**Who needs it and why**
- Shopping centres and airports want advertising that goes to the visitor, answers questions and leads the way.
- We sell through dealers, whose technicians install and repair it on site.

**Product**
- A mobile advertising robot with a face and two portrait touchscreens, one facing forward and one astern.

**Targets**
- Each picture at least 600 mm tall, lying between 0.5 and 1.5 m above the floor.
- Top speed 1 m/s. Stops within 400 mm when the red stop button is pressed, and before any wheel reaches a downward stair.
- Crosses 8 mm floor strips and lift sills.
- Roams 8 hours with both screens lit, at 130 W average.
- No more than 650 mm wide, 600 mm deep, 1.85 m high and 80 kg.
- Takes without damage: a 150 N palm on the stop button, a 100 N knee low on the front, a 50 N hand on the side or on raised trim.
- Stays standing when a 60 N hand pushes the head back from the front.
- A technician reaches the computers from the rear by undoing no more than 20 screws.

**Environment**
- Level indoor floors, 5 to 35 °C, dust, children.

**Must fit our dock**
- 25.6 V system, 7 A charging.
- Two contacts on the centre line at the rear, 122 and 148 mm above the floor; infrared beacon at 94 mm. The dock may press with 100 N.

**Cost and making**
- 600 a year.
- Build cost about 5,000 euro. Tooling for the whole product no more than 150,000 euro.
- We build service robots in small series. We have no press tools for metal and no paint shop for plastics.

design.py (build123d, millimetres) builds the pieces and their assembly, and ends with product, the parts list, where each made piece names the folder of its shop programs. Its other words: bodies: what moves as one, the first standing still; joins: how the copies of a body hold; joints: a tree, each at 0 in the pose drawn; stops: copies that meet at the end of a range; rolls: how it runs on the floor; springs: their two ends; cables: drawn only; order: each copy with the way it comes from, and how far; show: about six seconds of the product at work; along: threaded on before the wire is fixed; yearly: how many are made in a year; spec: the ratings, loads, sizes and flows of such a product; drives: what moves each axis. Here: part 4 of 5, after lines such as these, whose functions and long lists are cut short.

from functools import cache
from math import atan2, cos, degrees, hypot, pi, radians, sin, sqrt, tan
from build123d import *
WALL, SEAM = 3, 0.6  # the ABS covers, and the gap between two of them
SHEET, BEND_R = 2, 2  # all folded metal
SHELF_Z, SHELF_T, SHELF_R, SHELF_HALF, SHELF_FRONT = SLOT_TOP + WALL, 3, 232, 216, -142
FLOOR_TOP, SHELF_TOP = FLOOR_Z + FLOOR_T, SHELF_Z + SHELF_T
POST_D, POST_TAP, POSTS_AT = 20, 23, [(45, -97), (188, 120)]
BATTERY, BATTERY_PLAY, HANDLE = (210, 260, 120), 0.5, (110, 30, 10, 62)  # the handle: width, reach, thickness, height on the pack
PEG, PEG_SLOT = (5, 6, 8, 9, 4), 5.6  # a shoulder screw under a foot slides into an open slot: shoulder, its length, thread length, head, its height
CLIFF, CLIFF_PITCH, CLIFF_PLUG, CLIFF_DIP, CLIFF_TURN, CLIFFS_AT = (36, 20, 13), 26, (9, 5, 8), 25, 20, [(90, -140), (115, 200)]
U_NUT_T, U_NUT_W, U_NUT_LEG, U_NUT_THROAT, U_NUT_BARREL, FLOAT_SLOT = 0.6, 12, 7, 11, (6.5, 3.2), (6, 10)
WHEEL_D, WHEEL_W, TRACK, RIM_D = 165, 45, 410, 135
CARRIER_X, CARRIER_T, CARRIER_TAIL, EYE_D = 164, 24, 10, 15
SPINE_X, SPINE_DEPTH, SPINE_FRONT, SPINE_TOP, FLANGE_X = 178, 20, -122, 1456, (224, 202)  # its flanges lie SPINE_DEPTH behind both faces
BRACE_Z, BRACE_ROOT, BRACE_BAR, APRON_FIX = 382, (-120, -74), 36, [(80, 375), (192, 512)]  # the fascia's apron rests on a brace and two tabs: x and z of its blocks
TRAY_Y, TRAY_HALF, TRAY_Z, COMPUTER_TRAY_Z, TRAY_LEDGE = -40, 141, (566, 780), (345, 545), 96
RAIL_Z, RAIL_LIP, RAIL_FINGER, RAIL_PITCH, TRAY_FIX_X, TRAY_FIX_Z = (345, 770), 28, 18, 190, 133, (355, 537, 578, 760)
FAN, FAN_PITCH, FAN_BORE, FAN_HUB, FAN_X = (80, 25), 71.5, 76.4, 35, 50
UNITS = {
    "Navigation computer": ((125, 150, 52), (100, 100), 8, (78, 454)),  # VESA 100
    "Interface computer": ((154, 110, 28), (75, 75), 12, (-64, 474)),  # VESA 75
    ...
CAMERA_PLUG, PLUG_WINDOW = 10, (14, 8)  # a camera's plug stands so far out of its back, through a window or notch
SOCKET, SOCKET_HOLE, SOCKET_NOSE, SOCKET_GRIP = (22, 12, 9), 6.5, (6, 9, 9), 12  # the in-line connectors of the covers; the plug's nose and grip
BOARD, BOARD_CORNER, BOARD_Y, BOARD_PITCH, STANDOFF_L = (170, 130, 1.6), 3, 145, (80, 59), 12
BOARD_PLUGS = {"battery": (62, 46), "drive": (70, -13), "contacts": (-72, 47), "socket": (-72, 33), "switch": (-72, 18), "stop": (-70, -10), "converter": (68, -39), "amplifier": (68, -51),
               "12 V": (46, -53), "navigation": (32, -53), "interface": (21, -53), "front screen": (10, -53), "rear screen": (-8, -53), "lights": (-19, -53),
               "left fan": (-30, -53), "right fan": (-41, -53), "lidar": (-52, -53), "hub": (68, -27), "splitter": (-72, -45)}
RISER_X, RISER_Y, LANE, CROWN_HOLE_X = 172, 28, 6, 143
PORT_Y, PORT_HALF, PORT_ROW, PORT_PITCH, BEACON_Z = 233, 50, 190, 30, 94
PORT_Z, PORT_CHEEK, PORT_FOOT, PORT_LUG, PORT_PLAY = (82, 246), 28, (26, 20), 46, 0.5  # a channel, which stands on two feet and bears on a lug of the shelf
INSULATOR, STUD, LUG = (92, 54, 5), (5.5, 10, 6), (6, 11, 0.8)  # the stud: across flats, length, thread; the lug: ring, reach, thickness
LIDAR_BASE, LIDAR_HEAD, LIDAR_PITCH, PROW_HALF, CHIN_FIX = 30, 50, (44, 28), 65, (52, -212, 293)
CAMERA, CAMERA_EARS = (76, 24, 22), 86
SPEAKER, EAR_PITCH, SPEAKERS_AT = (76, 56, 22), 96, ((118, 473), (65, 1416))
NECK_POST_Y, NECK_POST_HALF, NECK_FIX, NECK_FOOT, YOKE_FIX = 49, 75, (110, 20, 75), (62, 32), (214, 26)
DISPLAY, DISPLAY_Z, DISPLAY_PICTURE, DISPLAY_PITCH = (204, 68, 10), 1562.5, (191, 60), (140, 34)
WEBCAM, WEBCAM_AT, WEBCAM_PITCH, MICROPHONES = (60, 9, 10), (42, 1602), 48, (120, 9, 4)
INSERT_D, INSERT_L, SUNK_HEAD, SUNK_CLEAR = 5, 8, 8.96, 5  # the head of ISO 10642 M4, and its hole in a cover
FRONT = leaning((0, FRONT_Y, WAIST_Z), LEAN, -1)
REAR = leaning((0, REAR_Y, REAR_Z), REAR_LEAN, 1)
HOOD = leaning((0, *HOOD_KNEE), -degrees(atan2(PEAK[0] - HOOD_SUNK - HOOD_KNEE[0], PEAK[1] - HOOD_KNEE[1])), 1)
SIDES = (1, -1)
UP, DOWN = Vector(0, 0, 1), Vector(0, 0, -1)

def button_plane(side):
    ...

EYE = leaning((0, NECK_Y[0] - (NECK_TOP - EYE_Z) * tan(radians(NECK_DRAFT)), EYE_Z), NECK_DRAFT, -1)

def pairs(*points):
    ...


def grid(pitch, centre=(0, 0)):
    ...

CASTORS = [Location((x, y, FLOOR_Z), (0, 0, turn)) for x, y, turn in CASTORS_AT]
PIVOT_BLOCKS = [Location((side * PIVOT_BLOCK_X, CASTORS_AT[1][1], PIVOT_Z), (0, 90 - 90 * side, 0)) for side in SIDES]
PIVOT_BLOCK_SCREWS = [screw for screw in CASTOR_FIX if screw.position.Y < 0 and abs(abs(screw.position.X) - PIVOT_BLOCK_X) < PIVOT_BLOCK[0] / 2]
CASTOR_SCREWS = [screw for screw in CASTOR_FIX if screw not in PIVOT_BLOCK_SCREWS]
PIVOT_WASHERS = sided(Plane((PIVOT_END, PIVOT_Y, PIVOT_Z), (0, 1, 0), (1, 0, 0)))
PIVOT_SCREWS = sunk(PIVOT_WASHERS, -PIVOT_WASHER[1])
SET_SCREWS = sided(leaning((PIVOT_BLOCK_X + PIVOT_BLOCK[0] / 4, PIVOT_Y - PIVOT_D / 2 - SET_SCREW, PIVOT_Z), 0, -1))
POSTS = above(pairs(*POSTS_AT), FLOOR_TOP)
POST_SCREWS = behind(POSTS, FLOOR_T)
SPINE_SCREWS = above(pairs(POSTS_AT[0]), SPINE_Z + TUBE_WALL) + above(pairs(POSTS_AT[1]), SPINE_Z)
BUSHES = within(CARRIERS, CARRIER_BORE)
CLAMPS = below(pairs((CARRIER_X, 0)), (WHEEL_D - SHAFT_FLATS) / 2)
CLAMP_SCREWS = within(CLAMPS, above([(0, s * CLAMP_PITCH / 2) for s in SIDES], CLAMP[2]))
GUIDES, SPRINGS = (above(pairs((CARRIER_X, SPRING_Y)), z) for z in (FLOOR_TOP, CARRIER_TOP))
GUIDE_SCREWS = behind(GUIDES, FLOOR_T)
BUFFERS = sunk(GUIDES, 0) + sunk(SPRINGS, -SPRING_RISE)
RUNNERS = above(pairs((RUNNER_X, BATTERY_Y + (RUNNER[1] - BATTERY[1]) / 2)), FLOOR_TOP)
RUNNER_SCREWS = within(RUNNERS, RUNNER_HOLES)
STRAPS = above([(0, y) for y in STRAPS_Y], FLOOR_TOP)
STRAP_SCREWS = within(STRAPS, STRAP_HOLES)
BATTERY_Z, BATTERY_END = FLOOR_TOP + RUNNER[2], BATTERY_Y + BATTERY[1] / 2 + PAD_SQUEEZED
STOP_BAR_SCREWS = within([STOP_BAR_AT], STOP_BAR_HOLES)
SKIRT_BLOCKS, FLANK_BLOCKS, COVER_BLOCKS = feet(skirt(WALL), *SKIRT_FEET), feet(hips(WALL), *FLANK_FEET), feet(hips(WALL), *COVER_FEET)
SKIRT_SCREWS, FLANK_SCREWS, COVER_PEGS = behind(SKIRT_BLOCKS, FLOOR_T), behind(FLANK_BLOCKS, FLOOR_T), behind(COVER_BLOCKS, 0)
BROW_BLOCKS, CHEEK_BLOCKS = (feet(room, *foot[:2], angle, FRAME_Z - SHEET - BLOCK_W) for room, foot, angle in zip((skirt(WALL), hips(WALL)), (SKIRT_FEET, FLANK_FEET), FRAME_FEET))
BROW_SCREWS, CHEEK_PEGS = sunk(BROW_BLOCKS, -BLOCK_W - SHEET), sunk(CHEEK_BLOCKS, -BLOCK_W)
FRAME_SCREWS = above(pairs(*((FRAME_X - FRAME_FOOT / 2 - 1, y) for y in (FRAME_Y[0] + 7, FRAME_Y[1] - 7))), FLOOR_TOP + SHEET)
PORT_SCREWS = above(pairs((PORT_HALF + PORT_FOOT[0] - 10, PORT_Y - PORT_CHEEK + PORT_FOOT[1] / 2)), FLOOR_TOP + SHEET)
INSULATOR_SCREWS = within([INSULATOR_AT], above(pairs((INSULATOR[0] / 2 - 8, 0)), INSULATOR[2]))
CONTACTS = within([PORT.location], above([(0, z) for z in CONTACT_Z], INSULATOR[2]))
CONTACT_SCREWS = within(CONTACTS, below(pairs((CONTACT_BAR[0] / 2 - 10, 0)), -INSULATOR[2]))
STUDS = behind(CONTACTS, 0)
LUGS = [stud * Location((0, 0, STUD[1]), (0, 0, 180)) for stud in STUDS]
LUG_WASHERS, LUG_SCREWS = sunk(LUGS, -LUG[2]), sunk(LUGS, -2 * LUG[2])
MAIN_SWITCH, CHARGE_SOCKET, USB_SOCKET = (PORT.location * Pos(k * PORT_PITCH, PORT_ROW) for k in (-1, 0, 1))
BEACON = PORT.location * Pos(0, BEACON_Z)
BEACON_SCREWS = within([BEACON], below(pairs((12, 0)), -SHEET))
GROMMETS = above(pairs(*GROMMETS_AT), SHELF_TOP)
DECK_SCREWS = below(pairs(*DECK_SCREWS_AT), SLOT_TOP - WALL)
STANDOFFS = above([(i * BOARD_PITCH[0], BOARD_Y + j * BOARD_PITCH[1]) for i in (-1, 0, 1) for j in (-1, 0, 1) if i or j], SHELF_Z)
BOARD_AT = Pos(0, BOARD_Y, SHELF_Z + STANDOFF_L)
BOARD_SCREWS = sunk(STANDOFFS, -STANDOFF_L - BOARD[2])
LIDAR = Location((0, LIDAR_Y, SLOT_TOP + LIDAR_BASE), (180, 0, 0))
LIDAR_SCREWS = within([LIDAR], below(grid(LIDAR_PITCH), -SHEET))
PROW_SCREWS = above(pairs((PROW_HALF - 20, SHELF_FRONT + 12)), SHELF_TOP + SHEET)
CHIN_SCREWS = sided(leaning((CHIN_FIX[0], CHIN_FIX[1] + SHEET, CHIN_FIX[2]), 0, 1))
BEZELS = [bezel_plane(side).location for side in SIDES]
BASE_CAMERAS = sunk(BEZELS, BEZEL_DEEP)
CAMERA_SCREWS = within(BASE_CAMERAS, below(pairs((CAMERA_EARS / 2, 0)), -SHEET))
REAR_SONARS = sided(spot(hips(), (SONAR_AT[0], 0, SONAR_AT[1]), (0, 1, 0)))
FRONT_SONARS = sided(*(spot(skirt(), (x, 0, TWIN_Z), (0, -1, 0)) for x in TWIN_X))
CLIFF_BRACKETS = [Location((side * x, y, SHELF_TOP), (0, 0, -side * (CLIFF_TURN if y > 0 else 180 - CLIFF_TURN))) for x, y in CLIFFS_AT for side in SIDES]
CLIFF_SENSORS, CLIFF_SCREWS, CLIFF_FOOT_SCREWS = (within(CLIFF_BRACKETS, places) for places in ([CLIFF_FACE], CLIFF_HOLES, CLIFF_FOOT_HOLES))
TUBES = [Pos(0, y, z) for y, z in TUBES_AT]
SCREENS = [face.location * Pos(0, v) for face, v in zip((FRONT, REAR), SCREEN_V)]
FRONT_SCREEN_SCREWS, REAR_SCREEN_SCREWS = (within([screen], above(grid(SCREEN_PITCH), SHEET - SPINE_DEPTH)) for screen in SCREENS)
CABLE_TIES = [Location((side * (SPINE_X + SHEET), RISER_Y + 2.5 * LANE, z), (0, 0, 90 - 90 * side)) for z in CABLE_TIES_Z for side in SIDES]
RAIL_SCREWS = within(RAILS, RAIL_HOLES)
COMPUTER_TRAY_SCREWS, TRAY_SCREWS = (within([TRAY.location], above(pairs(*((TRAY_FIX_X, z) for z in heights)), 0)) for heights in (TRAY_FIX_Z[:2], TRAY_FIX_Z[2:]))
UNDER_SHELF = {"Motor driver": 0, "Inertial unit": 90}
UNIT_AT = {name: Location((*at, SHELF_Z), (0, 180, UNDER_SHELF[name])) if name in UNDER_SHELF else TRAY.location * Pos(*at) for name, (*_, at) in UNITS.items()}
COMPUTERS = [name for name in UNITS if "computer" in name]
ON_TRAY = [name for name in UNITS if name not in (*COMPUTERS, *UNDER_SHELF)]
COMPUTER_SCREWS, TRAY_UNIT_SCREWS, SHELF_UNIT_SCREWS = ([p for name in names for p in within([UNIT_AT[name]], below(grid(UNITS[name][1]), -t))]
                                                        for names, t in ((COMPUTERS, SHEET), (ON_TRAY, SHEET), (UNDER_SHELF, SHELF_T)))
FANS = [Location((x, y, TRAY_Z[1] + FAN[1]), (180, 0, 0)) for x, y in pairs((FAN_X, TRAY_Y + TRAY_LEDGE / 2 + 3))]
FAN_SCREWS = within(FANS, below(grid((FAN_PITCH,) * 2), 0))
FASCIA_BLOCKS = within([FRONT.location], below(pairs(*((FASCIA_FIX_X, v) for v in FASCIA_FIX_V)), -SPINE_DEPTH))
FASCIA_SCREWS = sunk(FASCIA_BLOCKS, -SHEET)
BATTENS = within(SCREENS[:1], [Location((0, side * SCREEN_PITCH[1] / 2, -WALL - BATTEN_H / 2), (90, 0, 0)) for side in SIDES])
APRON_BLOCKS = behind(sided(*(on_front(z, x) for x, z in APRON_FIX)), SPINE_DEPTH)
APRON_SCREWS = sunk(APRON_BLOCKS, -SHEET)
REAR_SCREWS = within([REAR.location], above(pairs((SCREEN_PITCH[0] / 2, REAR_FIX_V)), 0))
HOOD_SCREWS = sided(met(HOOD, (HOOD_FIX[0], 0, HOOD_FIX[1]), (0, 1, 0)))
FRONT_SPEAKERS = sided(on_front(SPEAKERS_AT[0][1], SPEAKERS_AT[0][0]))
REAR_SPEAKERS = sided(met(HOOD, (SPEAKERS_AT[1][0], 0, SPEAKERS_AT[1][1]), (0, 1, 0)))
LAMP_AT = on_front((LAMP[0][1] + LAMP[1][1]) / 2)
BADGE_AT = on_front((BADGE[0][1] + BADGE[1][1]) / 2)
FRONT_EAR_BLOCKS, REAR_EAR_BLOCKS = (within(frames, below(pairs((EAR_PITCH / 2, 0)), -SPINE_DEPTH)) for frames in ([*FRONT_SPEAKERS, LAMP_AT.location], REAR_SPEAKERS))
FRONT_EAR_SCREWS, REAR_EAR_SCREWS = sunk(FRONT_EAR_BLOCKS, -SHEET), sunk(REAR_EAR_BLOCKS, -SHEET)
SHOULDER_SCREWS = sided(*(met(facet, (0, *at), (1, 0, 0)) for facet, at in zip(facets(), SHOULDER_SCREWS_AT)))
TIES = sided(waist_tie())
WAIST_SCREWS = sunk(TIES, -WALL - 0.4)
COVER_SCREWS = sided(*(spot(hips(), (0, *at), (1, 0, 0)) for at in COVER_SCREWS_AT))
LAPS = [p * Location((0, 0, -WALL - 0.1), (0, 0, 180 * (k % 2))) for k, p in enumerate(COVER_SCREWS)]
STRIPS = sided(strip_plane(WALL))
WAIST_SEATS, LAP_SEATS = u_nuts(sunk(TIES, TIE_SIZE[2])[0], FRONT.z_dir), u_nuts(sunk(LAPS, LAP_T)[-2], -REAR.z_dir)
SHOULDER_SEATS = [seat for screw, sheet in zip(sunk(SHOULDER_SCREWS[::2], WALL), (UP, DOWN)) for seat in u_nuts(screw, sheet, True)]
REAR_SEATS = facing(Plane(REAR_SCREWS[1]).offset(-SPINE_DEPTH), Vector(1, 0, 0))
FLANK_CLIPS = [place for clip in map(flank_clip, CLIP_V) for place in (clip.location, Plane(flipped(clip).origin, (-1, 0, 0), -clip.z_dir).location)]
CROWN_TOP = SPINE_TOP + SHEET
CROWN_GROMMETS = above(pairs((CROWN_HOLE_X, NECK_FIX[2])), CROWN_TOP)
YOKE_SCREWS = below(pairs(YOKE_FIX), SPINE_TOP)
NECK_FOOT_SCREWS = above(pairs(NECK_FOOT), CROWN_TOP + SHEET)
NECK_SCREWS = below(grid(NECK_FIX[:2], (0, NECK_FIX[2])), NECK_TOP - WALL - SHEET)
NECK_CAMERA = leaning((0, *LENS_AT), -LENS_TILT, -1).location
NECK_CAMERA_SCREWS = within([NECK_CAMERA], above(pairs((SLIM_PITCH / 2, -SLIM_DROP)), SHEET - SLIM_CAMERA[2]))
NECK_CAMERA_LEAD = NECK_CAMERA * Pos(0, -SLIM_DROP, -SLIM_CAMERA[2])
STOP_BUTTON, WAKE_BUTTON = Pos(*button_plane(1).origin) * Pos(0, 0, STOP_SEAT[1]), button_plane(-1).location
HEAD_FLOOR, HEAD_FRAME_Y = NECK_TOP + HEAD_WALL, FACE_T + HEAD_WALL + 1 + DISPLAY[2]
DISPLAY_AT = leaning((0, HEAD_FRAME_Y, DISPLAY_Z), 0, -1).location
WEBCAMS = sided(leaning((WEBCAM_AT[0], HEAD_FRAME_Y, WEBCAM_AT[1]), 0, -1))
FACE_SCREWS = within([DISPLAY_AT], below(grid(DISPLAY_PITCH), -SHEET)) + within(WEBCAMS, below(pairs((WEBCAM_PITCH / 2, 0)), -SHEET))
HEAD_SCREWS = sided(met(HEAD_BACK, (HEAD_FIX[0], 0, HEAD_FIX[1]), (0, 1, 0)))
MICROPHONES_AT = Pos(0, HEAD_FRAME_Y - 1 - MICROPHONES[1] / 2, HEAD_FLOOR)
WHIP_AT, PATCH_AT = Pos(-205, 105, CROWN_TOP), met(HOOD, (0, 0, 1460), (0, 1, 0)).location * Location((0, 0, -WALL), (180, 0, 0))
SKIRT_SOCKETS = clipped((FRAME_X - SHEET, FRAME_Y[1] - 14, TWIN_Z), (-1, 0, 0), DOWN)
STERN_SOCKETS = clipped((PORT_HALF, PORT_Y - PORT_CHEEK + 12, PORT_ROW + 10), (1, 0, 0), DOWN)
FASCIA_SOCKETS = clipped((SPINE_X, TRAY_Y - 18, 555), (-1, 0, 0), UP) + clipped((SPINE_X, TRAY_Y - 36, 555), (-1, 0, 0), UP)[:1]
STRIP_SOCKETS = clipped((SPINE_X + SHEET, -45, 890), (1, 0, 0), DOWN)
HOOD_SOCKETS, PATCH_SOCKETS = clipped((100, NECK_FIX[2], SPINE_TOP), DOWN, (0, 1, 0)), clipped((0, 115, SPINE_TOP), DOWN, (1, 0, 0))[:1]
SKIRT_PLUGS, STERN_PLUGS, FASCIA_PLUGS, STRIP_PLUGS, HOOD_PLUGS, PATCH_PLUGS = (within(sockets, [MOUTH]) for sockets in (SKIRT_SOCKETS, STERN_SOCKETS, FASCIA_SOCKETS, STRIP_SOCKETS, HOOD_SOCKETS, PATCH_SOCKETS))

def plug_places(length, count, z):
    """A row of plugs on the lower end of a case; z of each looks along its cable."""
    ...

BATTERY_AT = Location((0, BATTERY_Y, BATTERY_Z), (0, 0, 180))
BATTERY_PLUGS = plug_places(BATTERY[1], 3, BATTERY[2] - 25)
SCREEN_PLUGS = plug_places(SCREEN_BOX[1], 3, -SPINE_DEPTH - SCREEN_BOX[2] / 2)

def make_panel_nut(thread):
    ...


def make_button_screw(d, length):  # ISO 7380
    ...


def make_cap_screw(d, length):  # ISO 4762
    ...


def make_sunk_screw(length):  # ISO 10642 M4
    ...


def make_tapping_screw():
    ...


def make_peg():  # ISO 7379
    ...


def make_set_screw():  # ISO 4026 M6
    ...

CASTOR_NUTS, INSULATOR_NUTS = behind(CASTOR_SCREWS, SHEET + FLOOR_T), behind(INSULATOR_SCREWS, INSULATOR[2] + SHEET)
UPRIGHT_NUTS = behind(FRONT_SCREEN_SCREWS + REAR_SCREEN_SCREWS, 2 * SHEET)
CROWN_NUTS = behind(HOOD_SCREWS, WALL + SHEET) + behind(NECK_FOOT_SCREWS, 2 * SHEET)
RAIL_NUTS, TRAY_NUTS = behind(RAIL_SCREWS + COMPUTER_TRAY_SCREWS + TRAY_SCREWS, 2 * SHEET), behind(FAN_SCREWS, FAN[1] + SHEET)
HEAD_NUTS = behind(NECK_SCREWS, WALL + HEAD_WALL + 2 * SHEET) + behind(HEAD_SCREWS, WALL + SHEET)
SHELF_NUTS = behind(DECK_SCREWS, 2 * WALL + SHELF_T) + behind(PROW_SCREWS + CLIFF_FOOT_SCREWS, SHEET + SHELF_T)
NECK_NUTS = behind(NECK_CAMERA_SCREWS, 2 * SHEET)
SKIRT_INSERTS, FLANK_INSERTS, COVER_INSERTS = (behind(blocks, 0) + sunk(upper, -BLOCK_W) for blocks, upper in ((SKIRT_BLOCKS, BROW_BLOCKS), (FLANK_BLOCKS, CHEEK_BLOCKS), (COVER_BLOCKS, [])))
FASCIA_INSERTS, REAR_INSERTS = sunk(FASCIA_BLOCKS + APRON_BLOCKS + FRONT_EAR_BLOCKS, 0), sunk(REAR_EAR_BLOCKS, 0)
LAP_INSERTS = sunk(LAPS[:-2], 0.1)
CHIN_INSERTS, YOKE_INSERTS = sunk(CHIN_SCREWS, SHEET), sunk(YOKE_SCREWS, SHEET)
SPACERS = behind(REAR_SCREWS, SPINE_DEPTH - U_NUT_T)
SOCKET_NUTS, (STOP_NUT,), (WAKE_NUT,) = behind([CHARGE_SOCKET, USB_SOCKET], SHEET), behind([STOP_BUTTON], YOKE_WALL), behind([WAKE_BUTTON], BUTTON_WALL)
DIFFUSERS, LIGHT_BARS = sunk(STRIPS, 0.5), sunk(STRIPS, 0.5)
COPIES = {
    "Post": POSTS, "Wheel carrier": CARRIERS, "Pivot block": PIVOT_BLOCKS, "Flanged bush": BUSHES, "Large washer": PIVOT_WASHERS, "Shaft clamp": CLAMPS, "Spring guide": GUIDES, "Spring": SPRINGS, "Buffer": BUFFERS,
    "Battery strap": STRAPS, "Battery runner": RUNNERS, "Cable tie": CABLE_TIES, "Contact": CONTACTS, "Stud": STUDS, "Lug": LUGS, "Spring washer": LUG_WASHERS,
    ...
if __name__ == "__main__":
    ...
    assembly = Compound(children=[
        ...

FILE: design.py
        *[place * make_panel_nut(22) for place in COPIES["Panel nut M22"]],  # Panel nut M22
        *[place * make_peg() for place in COPIES["Shoulder screw"]],  # Shoulder screw
        *[place * make_tapping_screw() for place in COPIES["Tapping screw"]],  # Tapping screw
        *[place * make_button_screw(3, 6) for place in COPIES["Screw M3x6"]],  # Screw M3x6
        *[place * make_button_screw(3, 12) for place in COPIES["Screw M3x12"]],  # Screw M3x12
        *[place * make_button_screw(4, 6) for place in COPIES["Screw M4x6"]],  # Screw M4x6
        *[place * make_button_screw(4, 8) for place in COPIES["Screw M4x8"]],  # Screw M4x8
        *[place * make_button_screw(4, 10) for place in COPIES["Screw M4x10"]],  # Screw M4x10
        *[place * make_button_screw(4, 12) for place in COPIES["Screw M4x12"]],  # Screw M4x12
        *[place * make_button_screw(4, 25) for place in COPIES["Screw M4x25"]],  # Screw M4x25
        *[place * make_button_screw(6, 10) for place in COPIES["Screw M6x10"]],  # Screw M6x10
        *[place * make_button_screw(6, 16) for place in COPIES["Screw M6x16"]],  # Screw M6x16
        *[place * make_button_screw(8, 20) for place in COPIES["Screw M8x20"]],  # Screw M8x20
        *[place * make_set_screw() for place in SET_SCREWS],  # Set screw M6x16
        *[place * make_sunk_screw(10) for place in COPIES["Sunk screw M4x10"]],  # Sunk screw M4x10
        *[place * make_sunk_screw(20) for place in COPIES["Sunk screw M4x20"]],  # Sunk screw M4x20
        *[place * make_sunk_screw(25) for place in COPIES["Sunk screw M4x25"]],  # Sunk screw M4x25
        *[place * make_cap_screw(4, 30) for place in COPIES["Cap screw M4x30"]],  # Cap screw M4x30
        *[place * make_cap_screw(6, 16) for place in COPIES["Cap screw M6x16"]],  # Cap screw M6x16
        *[place * make_cap_screw(6, 25) for place in COPIES["Cap screw M6x25"]],  # Cap screw M6x25
        *[place * make_cap_screw(8, 25) for place in COPIES["Cap screw M8x25"]],  # Cap screw M8x25
    ])


# ---- The harness: power climbs the left upright, video and most data the right one ----
POWER, DATA = SIDES
HANDS = ("left", "right")
LANES = {side: [Vector(side * (RISER_X - LANE * (k // 6)), RISER_Y + LANE * (k % 6)) for k in range(30)] for side in SIDES}
LOOM_Z, BAY_Z = SHELF_TOP + 45, BATTERY_Z + BATTERY[2] + 11  # cables cross over the board, and over the battery
TURNS = {}


def xyz(vector):
    return [round(v, 4) for v in vector]


def cable(d, finish, corners, first="frame"):
    """A cable along straight runs, with a bend at each corner."""
    corners = [Vector(c) for c in corners]
    corners = [b for a, b in zip([None, *corners], corners) if a is None or (b - a).length > 2]
    runs = [b - a for a, b in zip(corners, corners[1:])]
    room = [run.length * (0.95 if k in (0, len(runs) - 1) else 0.49) for k, run in enumerate(runs)]
    points = [(corners[0], runs[0])]
    for corner, a, b, *most in zip(corners[1:], runs, runs[1:], room, room[1:]):
        leg = min(4 * d * tan(radians(a.get_angle(b)) / 2), *most)
        points += [(corner - a.normalized() * leg, a), (corner + b.normalized() * leg, b)] if leg > 0.5 else []
    points.append((corners[-1], runs[-1]))
    return {"d": d, "finish": finish, "through": [["frame" if k else first, xyz(at), xyz(way.normalized())] for k, (at, way) in enumerate(points)]}


def lead(place, start=0, length=22):
    """Out of a plug, along its axis."""
    return [(place * Pos(0, 0, start + by)).position for by in (0, length)]


def jack(name, k, reach=22):
    (_, length, height), _, count, _ = UNITS[name]
    return lead(UNIT_AT[name] * plug_places(length, count, height / 2)[k], length=reach)


def terminal(name, pole=0):
    x, y, z = (BOARD_AT * Pos(*BOARD_PLUGS[name], BOARD[2])).position
    return [(x + pole, y, z), (x + pole, y, LOOM_Z)]


def through(hole, low, high):
    """Up through a hole, beside the cables that are there already."""
    k = TURNS[id(hole)] = TURNS.get(id(hole), -1) + 1
    x, y, _ = (hole * Rot(0, 0, 60 * k) * Pos(4.8 * (k < 6), 0)).position
    return [(x, y, low), (x, y, high)]


def rise(k):
    return through(GROMMETS[k], BAY_Z, LOOM_Z)

def riser(d, finish, side, start, end):
    """From one lead to another by a lane of its own beside an upright."""
    lane = LANES[side].pop(0)
    def reach(run):
        x, y, z = run[-1]
        return [*run, *([(x, lane.Y, z)] if z > LOOM_Z + 30 and abs(x - lane.X) > 24 and abs(y - lane.Y) > 24 else []), (lane.X, lane.Y, z)]
    return cable(d, finish, reach(start) + reach(end)[::-1])


def cores(*runs):
    """A red and a black core, side by side."""
    return [(finish, *([Vector(by, 0) + at for at in run] for run in runs)) for finish, by in ((RED, -1.1), (DARK, 1.1))]


def twin(start, end):
    return [riser(2, finish, POWER, *runs) for finish, *runs in cores(start, end)]


def loop(plug, side, corners, unit_lead):
    """A cover's lead: from its plug through a slack loop, which lets the cover stand off while the plug is pulled."""
    return [*lead(plug, SOCKET_GRIP, 12), *((side * x, y, z) for x, y, z in corners), *unit_lead[::-1]]


def to_socket(plug, length=16, *moves):
    """Out of the back of a plug's socket, and on by these moves."""
    run = back_of(plug, SOCKET[0], length)
    for move in moves:
        run.append(run[-1] + Vector(move))
    return run


def twin_loop(*run):
    return [cable(2, finish, corners) for finish, corners in cores(loop(*run))]


NECK_HOLE = Pos(0, NECK_FIX[2])
RED, DARK, GREY, NET = "red rubber", "black rubber", "grey rubber", "blue rubber"
down_neck = lambda: through(NECK_HOLE, SPINE_TOP - 70, HEAD_FLOOR + 24)[::-1]
down_crown = lambda k: through(CROWN_GROMMETS[k], SPINE_TOP - 50, CROWN_TOP + 16)[::-1]
screen_jack = lambda k, plug: lead(SCREENS[k] * SCREEN_PLUGS[plug])
back_of = lambda place, depth, length=22: lead(place * Rot(180, 0, 0), depth, length)
under_tray = lambda run: [*run, (Vector(run[-1]).X, TRAY_Y - 20, BRACE_Z + 30), (Vector(run[-1]).X, TRAY_Y - 20, RAIL_Z[0] - 20), (Vector(run[-1]).X, TRAY_Y + 20, RAIL_Z[0] - 20)]
to_port = lambda run, k: [*run, (GROMMETS[k].position.X, BATTERY_END + 20, max(Vector(run[-1]).Z, BAY_Z - 30)), *rise(k)]
to_prow = lambda run, k: [*run, (SIDES[k] * (BATTERY[0] / 2 + 12), POSTS_AT[0][1], BAY_Z - 30), (SIDES[k] * (BATTERY[0] / 2 + 12), -30, BAY_Z), *rise(k)]
from_driver = lambda k, grommet: [*(run := jack("Motor driver", k)), (run[1].X, run[1].Y, BAY_Z), *rise(grommet)]
from_cliff = lambda k: [*(run := back_of(CLIFF_SENSORS[k], CLIFF_PLUG[2], 14)), (run[1].X, run[1].Y, LOOM_Z)]
from_lug = lambda lug: [*(run := lead(lug * Location((0, 0, 2), (0, 90, 0)), LUG[1], 16)), (run[1].X, PORT_Y - PORT_CHEEK + 8, BAY_Z - 48), (run[1].X, BATTERY_END + 16, BAY_Z - 48)]
SPEAKER_BACK, SHAFT_END = WALL + 3 + SPEAKER[2], CARRIER_X - CARRIER_T / 2 - 2

# Battery rail, 25.6 V, 30 A main fuse: battery to the board, where the main switch precharges the rail and then closes the main relay.
#   The dock contacts and the charge socket feed it, 7 A, each through a fuse and a diode of its own, so neither is live from the other or from the pack; a charger in the socket opens the stop chain.
# Drive rail, 25.6 V, 20 A: through a precharge resistor with its bypass relay and the drive relay to the motor driver; each hub motor's phases, Hall sensors and encoder run in one cable to its channel.
#   One contact of the stop button makes the driver brake into the battery, on a ramp of 1.4 m/s2 (0.7 s and 360 mm from 1 m/s); the other drops the drive relay, which a capacitor holds for about 1 s. The computers stay on.
#   At rest the drive relay lays a 0.5 ohm resistor across the driver, so that the motors brake through its diodes whenever the rail is off.
#   The driver starts disabled, and is enabled over CAN only after a reset on the screen; if it still answers after a stop, the relay has welded and the reset is refused.
# Auxiliary rail, 25.6 V, 10 A fuse: the 12 V converter, the amplifier with its four speakers, and the USB hub with three depth cameras, the inertial unit, the light controller's data and the ultrasonic board
#   (two pairs in the skirt, of which one sends and one listens, two rear sensors, two pairs of cliff sensors that share a lead each, dock receiver). It rises to 28.8 V on charge.
# 12 V rail from the converter, 7.4 A, 10 A fuse: both computers and both screens; behind a 2 A fuse two fans, the lidar, and the light controller with two bars and the lamp.
# 5 V rail from the board's regulator, 2 A: the Ethernet splitter. Each rail has its own family of plugs.
# The navigation computer takes the hub, the lidar's Ethernet, the driver's CAN, the battery's state of charge, the microphones and the wake button. The interface computer has the radio,
#   sends video to both screens and reads their touch, and serves the face display and the USB cameras. A lead of several cores is drawn as one cable
CABLES = [
    *(cable(4.5, finish, [*to_port(lead(BATTERY_AT * plug, length=15), 2), *terminal("battery", pole)[::-1]]) for finish, plug, pole in zip((RED, DARK), BATTERY_PLUGS, (-3.6, 3.6))),
    *(cable(4, finish, [*from_driver(k, 0), *terminal("drive", pole)[::-1]]) for finish, k, pole in ((RED, 1, -3.6), (DARK, 2, 3.6))),
    *(cable(7, DARK, [(side * SHAFT_END, 0, WHEEL_D / 2), (side * (SHAFT_END - 32), 0, WHEEL_D / 2), (side * (SHAFT_END - 30), -30, BAY_Z - 55), (side * (SHAFT_END - 32), -10, BAY_Z + 20),
                      Vector(0, -24, 0) + (run := jack("Motor driver", k))[1], run[0]], f"{hand} arm") for hand, side, k in zip(HANDS, SIDES, (0, 5))),
    *(cable(3, finish, [*to_port(from_lug(lug), 3), *terminal("contacts", pole)[::-1]]) for finish, lug, pole in zip((DARK, RED), LUGS, (2, -2))),
    cable(4, DARK, [*to_port(back_of(CHARGE_SOCKET, 16), 3), *terminal("socket")[::-1]]),
    cable(3, RED, [*to_port(back_of(MAIN_SWITCH, 17, 16), 2), *terminal("switch")[::-1]]),
    riser(2.5, RED, POWER, back_of(STOP_BUTTON, 30, 7) + down_crown(0), terminal("stop")),
    riser(2.5, RED, POWER, back_of(STOP_BUTTON, 30, 7) + down_crown(0), from_driver(3, 0)),
    riser(5, RED, POWER, terminal("converter"), jack("Converter", 0)),
    riser(5, DARK, POWER, terminal("12 V"), jack("Converter", 1)),
    *(riser(4, DARK, POWER, terminal(plug), jack(name, 0)) for plug, name in (("amplifier", "Amplifier"), ("navigation", "Navigation computer"), ("interface", "Interface computer"),
                                                                             ("lights", "Light controller"), ("hub", "USB hub"), ("splitter", "Ethernet splitter"))),
    *(riser(4, DARK, POWER, terminal(plug), screen_jack(k, 0)) for k, plug in enumerate(("front screen", "rear screen"))),
    *(riser(2.5, RED, side, terminal(plug), lead(fan * Location((0, 0, 2), (0, 90 * side, 0)), FAN[0] / 2)) for plug, fan, side in zip(("left fan", "right fan"), FANS, SIDES)),
    cable(3.5, DARK, [*back_of(LIDAR * Pos(2, 0), 8, 34), (30, 0, LOOM_Z), *terminal("lidar")[::-1]]),
    *(core for k in (0, 1) for core in twin(jack("Amplifier", 1 + k), under_tray(to_socket(FASCIA_PLUGS[k])))),
    *(core for k in (0, 1) for core in twin(jack("Amplifier", 3 + k), to_socket(HOOD_PLUGS[k], 16, DOWN * 30))),
    *twin(jack("Light controller", 1), under_tray(to_socket(FASCIA_PLUGS[2]))),
    *(riser(3, GREY, side, jack("Light controller", 2 + k), to_socket(STRIP_PLUGS[k], 40, (0, 35), (-side * 50, 0))) for k, side in enumerate(SIDES)),
    *(core for k, side in enumerate(SIDES) for core in twin_loop(FASCIA_PLUGS[k], side, [(150, -58, 600), (150, -66, 400), (118, -100, 400)], back_of(FRONT_SPEAKERS[k], SPEAKER_BACK))),
    *twin_loop(FASCIA_PLUGS[2], 1, [(130, -76, 600), (40, -70, 420), (0, -75, 440)], back_of(LAMP_AT.location, SPEAKER_BACK)),
    *(core for k, side in enumerate(SIDES) for core in twin_loop(HOOD_PLUGS[k], side, [(100, 110, 1345), (65, 60, 1345)], back_of(REAR_SPEAKERS[k], SPEAKER_BACK))),
    *(cable(3, GREY, loop(STRIP_PLUGS[k], side, [(190, -45, 760), (210, -12, 760)], back_of(STRIPS[k] * Pos(0, 60), 6.5))) for k, side in enumerate(SIDES)),
    riser(3, GREY, POWER, jack("Amplifier", 5), jack("Interface computer", 1)),
    riser(4, GREY, DATA, jack("Navigation computer", 1), from_driver(4, 1)),
    riser(4, DARK, DATA, jack("Navigation computer", 2), jack("USB hub", 1)),
    riser(4, DARK, DATA, jack("Navigation computer", 3), to_port(back_of(USB_SOCKET, 22, 16), 3)),
    riser(5, NET, DATA, jack("Navigation computer", 4), jack("Ethernet splitter", 1)),
    riser(5, NET, DATA, jack("Interface computer", 2), jack("Ethernet splitter", 2)),
    riser(5, NET, DATA, [*back_of(LIDAR * Pos(-2.5, 0), 8, 34), (-30, -20, LOOM_Z)], jack("Ethernet splitter", 3)),
    *(riser(4, DARK, side, jack("USB hub", 2 + k), to_prow(back_of(BASE_CAMERAS[k], CAMERA[2] + 6), k)) for k, side in enumerate(SIDES)),
    riser(4, DARK, DATA, jack("USB hub", 4), [*back_of(NECK_CAMERA_LEAD, CAMERA_PLUG, 20), (0, NECK_FIX[2] - 10, SPINE_TOP - 60)]),
    riser(3, DARK, DATA, jack("USB hub", 5), [*jack("Inertial unit", 0), (GROMMETS[1].position.X + 20, BOARD_Y - 10, BAY_Z), *rise(1)]),
    riser(3, DARK, DATA, jack("USB hub", 6), jack("Ultrasonic board", 0)),
    cable(3, DARK, jack("USB hub", 7, 30) + jack("Light controller", 4, 30)[::-1]),  # both plugs lie in one row, and it passes under their neighbours' leads
    *(riser(2.5, GREY, side, jack("Ultrasonic board", 1 + k), to_prow(to_socket(SKIRT_PLUGS[k], 30), k)) for k, side in enumerate(SIDES)),
    *(cable(2.5, GREY, loop(SKIRT_PLUGS[k], side, [(20, -142, 85), (20, -165, 128)], back_of(FRONT_SONARS[2 + k], 16))) for k, side in enumerate(SIDES)),
    *(cable(2.5, GREY, back_of(FRONT_SONARS[k], 16) + back_of(FRONT_SONARS[2 + k], 16)[::-1]) for k in (0, 1)),
    *(cable(3, DARK, from_cliff(k) + from_cliff(k + 1)[::-1]) for k in (0, 2)),
    *(riser(3, DARK, DATA, jack("Ultrasonic board", 6 + k), from_cliff(1 + 2 * k)) for k in (0, 1)),
    *(riser(2.5, GREY, side, jack("Ultrasonic board", 3 + k), to_port(to_socket(STERN_PLUGS[k]), 2 + k)) for k, side in enumerate(SIDES)),
    *(cable(2.5, GREY, loop(STERN_PLUGS[k], side, [(62, 215, 100), (135, 180, 100), (120, 190, 180)], back_of(REAR_SONARS[k], 16, 14))) for k, side in enumerate(SIDES)),
    riser(2.5, GREY, DATA, jack("Ultrasonic board", 5), to_port([*back_of(BEACON, 0, 36), (-PORT_HALF - 25, BATTERY_END + 20, BEACON_Z + 6)], 3)),
    *(riser(5, DARK, DATA, jack("Interface computer", 3 + k), screen_jack(k, 1)) for k in (0, 1)),
    *(riser(3, DARK, DATA, jack("Interface computer", 10 + k), screen_jack(k, 2)) for k in (0, 1)),
    riser(2.5, GREY, POWER, jack("Navigation computer", 7), to_port(lead(BATTERY_AT * BATTERY_PLUGS[2], length=13), 2)),
    riser(4, DARK, DATA, jack("Interface computer", 5), back_of(DISPLAY_AT * Pos(0, -8), 8, 16) + down_neck()),
    *(riser(3, DARK, DATA, jack("Interface computer", 6 + k), back_of(place, CAMERA_PLUG) + down_neck()) for k, place in enumerate(WEBCAMS)),
    riser(2.5, DARK, DATA, jack("Navigation computer", 5), [*(run := lead(MICROPHONES_AT * Location((0, 0, 2), (0, 90, 0)), MICROPHONES[0] / 2, 36)), (run[1].X, NECK_FIX[2] - 25, HEAD_FLOOR + 12), *down_neck()]),
    riser(2.5, GREY, DATA, jack("Navigation computer", 6), back_of(WAKE_BUTTON, 26, 8) + down_crown(1)),
    riser(2.5, DARK, DATA, jack("Interface computer", 8), lead(WHIP_AT * Location((0, 0, 3), (0, 90, 0)), 14, 12) + down_crown(1)),
    riser(1.5, DARK, DATA, jack("Interface computer", 9), to_socket(PATCH_PLUGS[0], 16, DOWN * 40)),
    cable(1.5, DARK, loop(PATCH_PLUGS[0], 1, [(30, 70, 1345), (0, 100, 1345), (0, 146, 1430)], lead(PATCH_AT, 0.5, 6))),
]


# ---- The product ----
def named(*lists):
    """The copies that lie at these places."""
    names = {id(place): f"{piece}-{k}" for piece, places in COPIES.items() for k, place in enumerate(places, 1)}
    return [names[id(place)] for places in lists for place in places]


def put(copies, way=UP, travel=60):
    return [{"put": [copies] if isinstance(copies, str) else copies, "from": xyz(way), "travel": travel}]


def fit(*lists, travel=30, way=1):
    """Steps that put copies in, each along its own axis."""
    ways = {}
    for place in (p for places in lists for p in places):
        ways.setdefault(tuple(xyz(Plane(place).z_dir * way)), []).append(place)
    return [step for along, places in ways.items() for step in put(named(places), along, travel)]


def group(name, first, steps, way=UP, travel=300):
    return [{"group": name, "steps": [{"put": [first]}, *steps]}, *put("@" + name, way, travel)]


def joined(kind, copies, *others):
    """Each copy with one of the others, in turn."""
    return [[copy, others[k % len(others)], kind] for k, copy in enumerate(copies)]


def made(name, material, finish, **more):
    return {name: {"folder": name.lower().replace(" ", "_"), "material": material, "finish": finish, **more}}


def bought(name, what, finish, grams, material="ABS", threads=(), **more):
    return {name: {"bought": what, "finish": finish, "material": material, "grams": grams, **({"threads": list(threads)} if threads else {}), **more}}


PITCHES = {3: 0.5, 4: 0.7, 5: 0.8}


def tapped(d, points, depth, z=0):
    return [{"male": False, "d": d, "pitch": PITCHES.get(d, 1), "from": [x, y, z], "to": [x, y, z + depth]} for x, y in points]


def stud(d, start, end):
    return {"male": True, "d": d, "pitch": PITCHES.get(d, 1), "from": [0, 0, -start], "to": [0, 0, -end]}


def threaded(d):
    return [stud(d, 0, 12)]


def cased(name, what, finish, grams):
    return bought(name, what, finish, grams, "aluminium 6063-T6", tapped(4, grid(UNITS[name][1]), 8))


BLUE, CHARCOAL, BLACK, COAT = "#68768d plastic", "#303033 plastic", "#141415 plastic", "#3c3f44 paint"
STEEL, ALUMINIUM, SHEET_ALUMINIUM = "mild steel S235", "aluminium 6061-T6", "aluminium 5052-H32"
HUB = "hub servo motor 6.5 inch, 24 V 200 W, 5 N m, with solid tyre, Hall sensors and 4096-count encoder"
CASTOR = "plate castor with a double ball race and a 50 mm polyurethane wheel, 40 kg"
OMNI = "fixed plate castor with a 50 mm double-row omni wheel, polyurethane rollers, 40 kg"
SCREEN = "narrow-border open-frame touch screen 31.5 inch, 1080 x 1920, 412 wide, with bonded cover glass, 12 V 24 W, with driver board"
SONAR = "ultrasonic sensor 40 kHz in a barbed rubber sleeve for a 19 mm hole, 5 V"
BLOWER = "axial fan 80 x 80 x 25, 12 V, 64 m3/h"
STOP, WAKE = "emergency stop button 16 mm, red metal head, twist release, 2 NC", "panel push button 22 mm, 33 mm black head, momentary, 2 A"
SCREW_KINDS = {"Screw": "ISO7380", "Cap": "ISO4762", "Sunk": "ISO10642", "Set": "ISO4026"}
SCREW_LOCK = "a self-locking nylon patch to DIN 267-28"
PIECES = [
    *(made(name, "ABS", BLUE) for name in ("Left lower flank", "Right lower flank", "Left upper flank", "Right upper flank", "Rear cover", "Yoke", "Head hood", "Head back")),
    *(made(name, "ABS", CHARCOAL) for name in ("Fascia", "Rear panel", "Deck", "Skirt", "Chin", "Bezel", "Badge plate", "Block", "Spacer", "Batten", "Skirt foot", "Flank foot", "Cover foot", "Lap", "Tie", "Flank clip")),
    made("Slot roof", "ABS", BLACK), made("Face window", "acrylic", "#1c1c1e plastic"), made("Neck window rim", "acrylic", BLACK), made("Neck window", "acrylic", "#29292b plastic"),
    made("Lamp lens", "acrylic", "#ffffff plastic"), made("Diffuser", "acrylic", "#4a8fd6 plastic"), made("Flag", "acrylic", "clear"),
    *(made(name, STEEL, COAT) for name in ("Floor plate", "Shelf", "Sole", "Left upright", "Right upright", "Cross tube", "Apron brace", "Crown plate")),
    *(made(name, STEEL, "zinc steel") for name in ("Battery strap", "Port bracket", "Lidar bracket", "Neck post", "Head frame", "Shaft clamp", "Battery stop", "Skirt frame", "Cliff bracket")),
    *(made(name, ALUMINIUM, "aluminium") for name in ("Post", "Wheel carrier", "Pivot block")), *(made(name, SHEET_ALUMINIUM, "aluminium") for name in ("Tray", "Computer tray", "Tray rail")),
    made("Pivot shaft", "stainless steel 303", "stainless steel"), made("Spring guide", "free-cutting steel 11SMnPb30", "zinc steel"),
    made("Spring", "spring steel", "blackened steel"), made("Buffer", "rubber", "black rubber"), made("Insulator", "acetal (POM)", "black plastic"), made("Contact", "copper", "nickel"),
    made("Battery pad", "foam", "black rubber"), made("Battery runner", "acetal (POM)", "black plastic"), made("Power board", "FR4", "green"),
    bought("Hub stator", HUB, "steel", 1500, "steel"), bought("Hub rotor", HUB, "aluminium", 1000, "aluminium A380"), bought("Tyre", HUB, "black rubber", 420, "rubber"),
    bought("Bearing inner ring", HUB, "steel", 16, "bearing steel 100Cr6"), bought("Bearing outer ring", HUB, "steel", 23, "bearing steel 100Cr6"),
    bought("Castor plate", CASTOR, "zinc steel", 86, "zinc steel"), bought("Castor fork", CASTOR, "zinc steel", 93, "zinc steel"), bought("Castor wheel", CASTOR, "#3a3a3c rubber", 33, "rubber"),
    bought("Omni fork", OMNI, "zinc steel", 95, "zinc steel"), bought("Omni wheel", OMNI, "#3a3a3c rubber", 45, "rubber"),
    bought("Flanged bush", "flanged plain bush 16 x 18 x 12, flange 24, plastic", "dark grey plastic", 1.22, "filled pa6 with solid lubricant"),
    bought("Large washer", "large or penny washer ISO7093 M8, 24 x 2, zinc steel", "zinc steel", 6.23, "mild steel"),
    bought("U-nut M4", "spring clip U-nut M4 with a threaded barrel, for 2 mm sheet", "zinc steel", 2.8, "spring steel", tapped(4, [(0, 0)], -U_NUT_BARREL[1], -SHEET)),
    bought("Cover socket", "keyed in-line connector, four poles, 5 A: socket with a clip for a 6.5 mm hole", BLACK, 3, "PA66"),
    bought("Cover plug", "keyed in-line connector, four poles, 5 A: plug with a latch", BLACK, 2, "PA66"),
    bought("Antenna socket", "keyed in-line coaxial connector, 50 ohm: socket with a clip for a 6.5 mm hole", "#2a5caa plastic", 4, "PA66"),
    bought("Antenna plug", "keyed in-line coaxial connector, 50 ohm: plug with a latch", "#2a5caa plastic", 3, "PA66"),
    *(bought(name, f"rubber grommet for a 20 mm hole, 20 x 15, {sheet} mm panel", "black rubber", 2, "rubber") for name, sheet in (("Grommet", SHELF_T), ("Crown grommet", SHEET))),
    bought("Cable tie", "nylon harness band with a ratchet head, 4.8 wide, 220 N", "natural white nylon", 1.2, "PA66"),
    bought("Battery", "LiFePO4 battery pack 25.6 V 50 Ah with handle, management board, thermistor and overcurrent protection", "#20262e plastic", 10000),
    bought("Stud", "male-female hexagon standoff M3 x 10 + 6, 5.5 across flats, brass", "brass", 2.2, "brass", [stud(3, 0.75, STUD[2]), *tapped(3, [(0, 0)], -STUD[2], STUD[1])]),
    bought("Lug", "bare ring terminal 2.5 mm2, M3", "tin-plated copper", 0.6, "copper"), bought("Spring washer", "spring lock washer M3, DIN 127 B, 3.1 x 6.2 x 0.8", "zinc steel", 0.11, "zinc steel"),
    bought("Shoulder screw", "shoulder screw 5 x 6, M4, 12.9", "blackened steel", 3.4, "alloy steel 12.9", [stud(4, 2, PEG[2])]),
    bought("Screen", SCREEN, "#2b2b2e plastic", 6900, "galvanised steel DX51D"), bought("Screen panel", SCREEN, "#d5e3f3 plastic", 650, "glass"),
    cased("Navigation computer", "fanless industrial mini computer, 16 GB, 12 V 20 W", "#22252a paint", 1250),
    cased("Interface computer", "quad-core interface computer, 8 GB, Wi-Fi and Bluetooth, 12 V 8 W", "aluminium", 450),
    cased("USB hub", "industrial USB 3 hub, 7 ports of 0.9 A, 24 V, for 9 to 36 V", "#22252a paint", 160),
    cased("Amplifier", "class D amplifier 2 x 50 W, 24 V, for 14 to 36 V", "#22252a paint", 220),
    cased("Ethernet splitter", "gigabit Ethernet splitter, 1 to 2, 5 V", "#59616b paint", 70),
    cased("Ultrasonic board", "ultrasonic and docking controller, 4 channels and 2 cliff inputs, USB 5 V", "#1f6b3a paint", 60),
    cased("Light controller", "three-channel controller for the lights, 12 V", "#d8d8d8 paint", 50),
    cased("Converter", "DC-DC converter 24 V to 12 V, 15 A", "aluminium", 280),
    cased("Motor driver", "two-channel hub servo driver, 24 V, 2 x 15 A, 30 A peak, CAN", "#22252a paint", 430),
    cased("Inertial unit", "six-axis inertial measurement unit, USB 5 V", "#b8501e paint", 35),
    bought("Fan frame", BLOWER, "black plastic", 43.5, "PBT-GF30"), bought("Fan rotor", BLOWER, "dark grey plastic", 30, "PBT-GF30"),
    bought("Lidar", "2D lidar 905 nm, 270 degrees, 25 m, Ethernet, 12 V 3 W", "#0d0d0e plastic", 200, "PC", tapped(3, grid(LIDAR_PITCH), 8)),
    bought("Depth camera", "structured-light depth camera, USB 5 V 2 W", "#2a2d2c plastic", 55, "PC"), bought("Neck camera", "slim stereo depth camera, 87 x 58 degrees, USB 5 V 2 W, with a socket in its back", "#2a2d2c plastic", 35, "PC"),
    bought("Ultrasonic sensor", SONAR, BLACK, 9, "rubber"), bought("Angled ultrasonic sensor", f"{SONAR}, its face at 15 degrees", CHARCOAL, 9, "rubber"),
    bought("Cliff sensor", "infrared time-of-flight range finder, 0.2 to 8 m, 2 degrees, 100 Hz, I2C, 5 V 0.35 W", BLACK, 8, "PC", tapped(3, pairs((CLIFF_PITCH / 2, 0)), 6)),
    bought("Speaker", "boxed loudspeaker 8 ohm 5 W", BLACK, 95), bought("Lamp", "white LED backlight module 12 V 1 W", "white plastic", 40),
    bought("Light bar", "RGB LED light bar 12 V 2 W, self-adhesive", "white plastic", 45, "PC"),
    bought("Face display", "bar LCD 7.9 inch, 400 x 1280, 5 V 2 W", BLACK, 190, "glass", tapped(3, grid(DISPLAY_PITCH), 6)),
    bought("USB camera", "USB camera module 1080p, 5 V, with a socket in its back", BLACK, 6, "PC", tapped(3, pairs((WEBCAM_PITCH / 2, 0)), 6)),
    bought("Microphone array", "linear array of four microphones, USB 5 V, on adhesive foam", "green", 8, "FR4"),
    bought("Dock receiver", "infrared docking receiver 5 V", BLACK, 6, "PC", tapped(3, pairs((12, 0)), 6)),
    bought("Whip antenna", "magnetic-mount antenna 2.4 and 5 GHz", BLACK, 22), bought("Patch antenna", "self-adhesive flexible printed antenna 2.4 and 5 GHz", BLACK, 1, "PET"),
    bought("Stop switch", STOP, "stainless steel", 22, "stainless steel 304", threaded(16)), bought("Stop button", STOP, "#d8121c paint", 8, ALUMINIUM),
    bought("Wake switch", WAKE, CHARCOAL, 18, "PC", threaded(22)), bought("Wake button", WAKE, CHARCOAL, 2, "PC"),
    bought("Charge socket", "two-pole charging socket, 16 mm, 29.2 V 7 A", "nickel", 12, "zinc", threaded(16)),
    bought("USB socket", "USB-A panel socket, 16 mm", BLACK, 8, "PA6", threaded(16)),
    *(bought(f"Panel nut M{d}", f"panel nut M{d} x 1", "nickel", grams, "brass C360", tapped(d, [(0, 0)], 3)) for d, grams in ((16, 3), (22, 4))),
    {"Main switch": {"bought": "SWITCH rocker"}, "Antenna magnet": {"bought": "MAGNET 20x3"}, "Standoff": {"bought": f"STANDOFF M3x{STANDOFF_L}"}, "Insert M4": {"bought": f"INSERT M4x{INSERT_L}"},
     "Clinch nut M4": {"bought": "CLINCH M4"}, "Clinch nut M6": {"bought": "CLINCH M6"}, "Tapping screw": {"bought": "TAPPING 2.9x9.5"}},
    # The machine screws are bought with a dry nylon patch, which grips the thread without preload and is harmless to ABS; it isn't drawn
    # Those that clamp plastic are tightened to 0.35 N m (M3: 0.13) over the patch's own torque, which is 15 MPa under the head.
    {name: {"bought": f"{SCREW_KINDS[name.split()[0]]} {name.split()[-1]} with {SCREW_LOCK}", "finish": "blackened steel"} for name in COPIES if "crew M" in name},
]

ACROSS, AFT = Vector(1, 0, 0), Vector(0, 1, 0)
LOWER, UPPER, UPRIGHT = ([f"{hand.title()} {piece}-1" for hand in HANDS] for piece in ("lower flank", "upper flank", "upright"))
CASTOR_NAMES = ("front left", "front right", "rear left", "rear right")


def on_side(places, k):
    return [place for place in places if place.position.X * SIDES[k] > 0]


def drive_unit(k):
    """One side's arm, its spring, then its wheel."""
    motor = [f"{piece}-{k + 1}" for piece in ("Hub stator", "Hub rotor", "Tyre")] + [f"Bearing {which} ring-{2 * k + j}" for which in ("inner", "outer") for j in (1, 2)]
    return [*group(f"{HANDS[k]} arm", f"Wheel carrier-{k + 1}", fit(on_side(BUSHES, k)), ACROSS * SIDES[k], 100), *fit([PIVOT_WASHERS[k]]), *fit([PIVOT_SCREWS[k]]),
            *group(f"{HANDS[k]} spring", f"Spring guide-{k + 1}", [*put(f"Spring-{k + 1}", DOWN, 130), *fit([BUFFERS[2 + k]], way=-1, travel=80)], travel=130), *fit([GUIDE_SCREWS[k]]),
            *put(motor, DOWN, 150), *fit([CLAMPS[k]]), *fit(CLAMP_SCREWS[2 * k : 2 * k + 2])]


def upright(k):
    return group(f"{HANDS[k]} upright", UPRIGHT[k], fit(on_side(UPRIGHT_NUTS, k), travel=12), ACROSS * SIDES[k])


def rail(k):
    return group(f"{HANDS[k]} rail", f"Tray rail-{k + 1}", fit(on_side(RAIL_NUTS, k), travel=8), -ACROSS * SIDES[k], 60)


def flanks(k):
    out = ACROSS * SIDES[k]
    return [*group(f"{HANDS[k]} hip", LOWER[k], [*put(named(FLANK_BLOCKS[k::2], CHEEK_BLOCKS[k::2]), -out, 30), *fit(LAPS[k::2], TIES[k::2], way=-1),
                                                 *fit(FLANK_INSERTS[k::2], LAP_INSERTS[k::2], travel=12), *fit(CHEEK_PEGS[k::2], travel=12)], out), *fit(FLANK_SCREWS[k::2], travel=80),
            *fit([STRIP_PLUGS[k]], travel=15),
            *group(f"{HANDS[k]} side", UPPER[k], [*fit([LIGHT_BARS[k]], way=-1), *fit([DIFFUSERS[k]]), *put(named(FLANK_CLIPS[k::2]), -out, 30)], out, 120), *fit(SHOULDER_SCREWS[k::2], [WAIST_SCREWS[k]])]


# Each cover is plugged in while it stands off on its slack loop. For service the last steps are undone: the rear cover and the rear panel free the computers' tray.
ORDER = [
    {"put": ["Floor plate-1"]}, *fit(CASTOR_NUTS), *put(named(PIVOT_BLOCKS)), *put("Pivot shaft-1", ACROSS, 360),
    *(step for k in range(1, len(CASTORS) + 1) for step in put([f"Castor {piece}-{k}" for piece in ("plate", "fork", "wheel")], DOWN)), *(step for k in (1, 2) for step in put([f"Omni fork-{k}", f"Omni wheel-{k}"], DOWN)),
    *fit(CASTOR_SCREWS, PIVOT_BLOCK_SCREWS), *fit(SET_SCREWS), *fit(RUNNERS), *fit(RUNNER_SCREWS), *fit(STRAPS, travel=150), *fit(STRAP_SCREWS), *fit(BUFFERS[:2]), *drive_unit(0), *drive_unit(1),
    *fit(POSTS), *fit(POST_SCREWS), *put("Battery-1", AFT, 350), *put("Battery pad-1", AFT, 100), {"put": ["Battery stop-1"], "path": [[0, 2.5, 0], [0, 0, 10], [0, 80, 0]]}, *fit(STOP_BAR_SCREWS),

    *group("port", "Port bracket-1", [*fit(INSULATOR_NUTS),
                                      *group("contacts", "Insulator-1", [*fit(CONTACTS), *fit(CONTACT_SCREWS, STUDS), *fit(LUGS), *fit(LUG_WASHERS), *fit(LUG_SCREWS)], AFT, 40), *fit(INSULATOR_SCREWS),
                                      *put(["Main switch-1", "Charge socket-1", "USB socket-1", "Dock receiver-1"], AFT, 40), *fit(SOCKET_NUTS, BEACON_SCREWS, STERN_SOCKETS)], AFT, 100), *fit(PORT_SCREWS),
    *group("skirt frame", "Skirt frame-1", fit(SKIRT_SOCKETS), travel=100), *fit(FRAME_SCREWS), *fit(SKIRT_PLUGS, travel=12),
    *group("skirt", "Skirt-1", [*put(named(SKIRT_BLOCKS, BROW_BLOCKS), AFT, 30), *fit(SKIRT_INSERTS, travel=12), *fit(FRONT_SONARS)], -AFT, 100), *fit(SKIRT_SCREWS, travel=80), *fit(BROW_SCREWS),
    *group("shelf", "Shelf-1", [
        *fit(STANDOFFS, way=-1), *fit(SHELF_NUTS), *fit(GROMMETS), *put("Slot roof-1", DOWN),
        *group("deck", "Deck-1", [*fit(BEZELS), *fit(BASE_CAMERAS, way=-1), *fit(CAMERA_SCREWS)], DOWN, 100), *fit(DECK_SCREWS),
        *put([f"{name}-1" for name in UNDER_SHELF], DOWN), *fit(SHELF_UNIT_SCREWS), *put("Power board-1"), *fit(BOARD_SCREWS),
        *(step for k, bracket in enumerate(named(CLIFF_BRACKETS)) for step in group(f"cliff {k + 1}", bracket, [*fit([CLIFF_SENSORS[k]]), *fit(CLIFF_SCREWS[2 * k : 2 * k + 2], travel=8)], travel=60)),
        *fit(CLIFF_FOOT_SCREWS),
        *group("prow", "Lidar bracket-1", [*put("Lidar-1", DOWN), *fit(LIDAR_SCREWS), *group("chin", "Chin-1", fit(CHIN_INSERTS, travel=12), -AFT, 60), *fit(CHIN_SCREWS)], travel=100), *fit(PROW_SCREWS)]),
    *group("spine", "Apron brace-1", [*upright(0), *upright(1), *put(named(TUBES), -ACROSS, 400), *put("Sole-1", DOWN), *group("crown", "Crown plate-1", fit(CROWN_NUTS)), *fit(CROWN_GROMMETS)]),
    {"put": named(SPINE_SCREWS[:2]), "path": [[0, 0, 160], [0, -200, 0]]}, *fit(SPINE_SCREWS[2:]),
    *(step for nut in COPIES["U-nut M4"] for step in put(named([nut]), Plane(nut).x_dir, 20)), *fit(FASCIA_SOCKETS, STRIP_SOCKETS, HOOD_SOCKETS, PATCH_SOCKETS, travel=12),
    *rail(0), *rail(1), *fit(RAIL_SCREWS),
    *put(["Screen-1", "Screen panel-1"], FRONT.z_dir, 100), *fit(FRONT_SCREEN_SCREWS), *fit(FASCIA_PLUGS, travel=15),
    *group("fascia", "Fascia-1", [*put("Badge plate-1", BADGE_AT.z_dir), *put(["Lamp lens-1", *named(BATTENS)], -FRONT.z_dir), *fit(FASCIA_BLOCKS, APRON_BLOCKS, FRONT_EAR_BLOCKS), *fit(FASCIA_INSERTS, travel=12),
                                  *fit(FRONT_SPEAKERS, way=-1), *put("Lamp-1", -LAMP_AT.z_dir), *fit(FRONT_EAR_SCREWS)], FRONT.z_dir, 150), *fit(FASCIA_SCREWS, APRON_SCREWS[:2]),
    *({"put": named([screw]), "path": [xyz(Plane(screw).z_dir * 30), xyz(ACROSS * side * 100)]} for screw, side in zip(APRON_SCREWS[2:], SIDES)),
    *group("neck", "Neck post-1", [*fit(NECK_NUTS, travel=6), *put("Neck camera-1", Plane(NECK_CAMERA).z_dir, 30), *fit(NECK_CAMERA_SCREWS)], travel=100), *fit(NECK_FOOT_SCREWS), *group("antenna", "Whip antenna-1", put("Antenna magnet-1", DOWN), travel=100),
    *group("yoke", "Yoke-1", [*fit(YOKE_INSERTS, travel=12), *put("Neck window rim-1", EYE.z_dir), *put("Neck window-1", EYE.z_dir), *put("Flag-1"),
                              *put(["Stop switch-1", "Stop button-1"]), *put(["Wake switch-1", "Wake button-1"], button_plane(1).z_dir), *fit([STOP_NUT, WAKE_NUT])], travel=150),
    *fit(YOKE_SCREWS),
    *group("head", "Head hood-1", [*put("Face window-1", -AFT), *put("Microphone array-1", AFT, 130),
                                   *group("face", "Head frame-1", [*fit(HEAD_NUTS, travel=8), *put("Face display-1", -AFT), *fit(WEBCAMS), *fit(FACE_SCREWS, travel=10)], AFT, 130),
                                   *put("Head back-1", AFT), *fit(HEAD_SCREWS)], travel=100),
    {"put": named(NECK_SCREWS), "path": [[0, 0, -120], [0, 150, 0]]},
    {"put": named(CABLE_TIES), "in_place": "tied"}, *flanks(0), *flanks(1),
    *group("tray", "Tray-1", [*fit(TRAY_NUTS, travel=8), *put([f"{name}-1" for name in ON_TRAY], AFT, 120), *fit(TRAY_UNIT_SCREWS),
                              *(step for k in (1, 2) for step in put([f"Fan frame-{k}", f"Fan rotor-{k}"])), *fit(FAN_SCREWS, travel=40)], AFT), *fit(TRAY_SCREWS),
    *put(["Screen-2", "Screen panel-2"], REAR.z_dir, 100), *fit(REAR_SCREEN_SCREWS),
    *group("computers", "Computer tray-1", [*put([f"{name}-1" for name in COMPUTERS], AFT, 120), *fit(COMPUTER_SCREWS)], AFT), *fit(COMPUTER_TRAY_SCREWS), *fit(HOOD_PLUGS, PATCH_PLUGS, travel=15),
    *group("back", "Rear panel-1", [*fit(SPACERS, REAR_EAR_BLOCKS), *fit(REAR_INSERTS, travel=12), *fit(REAR_SPEAKERS, way=-1), *fit(REAR_EAR_SCREWS), *put("Patch antenna-1", -HOOD.z_dir)], AFT),
    *fit(REAR_SCREWS, HOOD_SCREWS), *fit(STERN_PLUGS, travel=15),
    *group("stern", "Rear cover-1", [*fit(REAR_SONARS), *put(named(COVER_BLOCKS), -AFT, 30), *fit(COVER_INSERTS, travel=12), *fit(COVER_PEGS, travel=12)], AFT, 200), *fit(COVER_SCREWS),
]

JOINS = [
    *joined("weld", UPRIGHT, "Sole-1"), *joined("weld", UPRIGHT, "Crown plate-1"), *joined("weld", UPRIGHT, "Apron brace-1"), *(join for side in UPRIGHT for join in joined("weld", named(TUBES), side)),
    *joined("press", named(CASTOR_NUTS), "Floor plate-1"), *joined("press", named(INSULATOR_NUTS), "Port bracket-1"), *joined("press", named(STANDOFFS, SHELF_NUTS), "Shelf-1"),
    *(join for k in (0, 1) for kind, places, other in (("press", UPRIGHT_NUTS, UPRIGHT[k]), ("press", RAIL_NUTS, f"Tray rail-{k + 1}"), ("press", BUSHES, f"Wheel carrier-{k + 1}"),
                                                       ("clamp", WAIST_SEATS + LAP_SEATS + REAR_SEATS, UPRIGHT[k]), ("snap", FASCIA_SOCKETS + STRIP_SOCKETS, UPRIGHT[k]))
      for join in joined(kind, named(on_side(places, k)), other)),
    *joined("clamp", named(SHOULDER_SEATS), "Crown plate-1"), *joined("snap", named(HOOD_SOCKETS, PATCH_SOCKETS), "Crown plate-1"), *joined("snap", named(SKIRT_SOCKETS), "Skirt frame-1"),
    *joined("snap", named(STERN_SOCKETS), "Port bracket-1"), *joined("snap", named(COPIES["Cover plug"], PATCH_PLUGS), *named(COPIES["Cover socket"], PATCH_SOCKETS)),
    *joined("press", named(CROWN_NUTS), "Crown plate-1"), *joined("press", named(TRAY_NUTS), "Tray-1"), *joined("press", named(NECK_NUTS), "Neck post-1"), *joined("press", named(HEAD_NUTS), "Head frame-1"),
    # The inserts are knurled, and are melted in with a hot tip
    *joined("press", named(SKIRT_INSERTS, FLANK_INSERTS, COVER_INSERTS, FASCIA_INSERTS, REAR_INSERTS, LAP_INSERTS),
            *named(SKIRT_BLOCKS, BROW_BLOCKS, FLANK_BLOCKS, CHEEK_BLOCKS, COVER_BLOCKS, FASCIA_BLOCKS, APRON_BLOCKS, FRONT_EAR_BLOCKS, REAR_EAR_BLOCKS, LAPS)),
    *joined("press", named(CHIN_INSERTS), "Chin-1"), *joined("press", named(YOKE_INSERTS), "Yoke-1"),
    *joined("press", named(BUFFERS), *named(GUIDES)),
    *joined("snap", named(FRONT_SONARS), "Skirt-1"), *joined("snap", named(REAR_SONARS), "Rear cover-1"), *joined("snap", named(GROMMETS), "Shelf-1"), *joined("snap", named(CROWN_GROMMETS), "Crown plate-1"), ["Main switch-1", "Port bracket-1", "snap"],
    # ABS and acrylic are solvent-cemented; the pad, light bars, windows, microphones and the patch antenna stick by tape
    ["Battery pad-1", "Battery-1", "glue"], *joined("glue", named(SKIRT_BLOCKS, BROW_BLOCKS), "Skirt-1"), *joined("glue", named(FLANK_BLOCKS, CHEEK_BLOCKS, LAPS, TIES), *LOWER), *joined("glue", named(BEZELS), "Deck-1"),
    *joined("glue", [*named(FASCIA_BLOCKS, APRON_BLOCKS, FRONT_EAR_BLOCKS, BATTENS), "Badge plate-1", "Lamp lens-1"], "Fascia-1"), *joined("glue", [*named(SPACERS, REAR_EAR_BLOCKS), "Patch antenna-1"], "Rear panel-1"),
    *joined("glue", named(COVER_BLOCKS), "Rear cover-1"), *joined("glue", named(LIGHT_BARS, FLANK_CLIPS), *UPPER), *joined("glue", named(DIFFUSERS), *named(LIGHT_BARS)),
    *joined("glue", ["Neck window rim-1", "Neck window-1", "Flag-1"], "Yoke-1"), *joined("glue", ["Face window-1", "Microphone array-1"], "Head hood-1"),
    *joined("linked", named(CABLE_TIES), *UPRIGHT),  # each runs through two slots, and is drawn tight round its riser
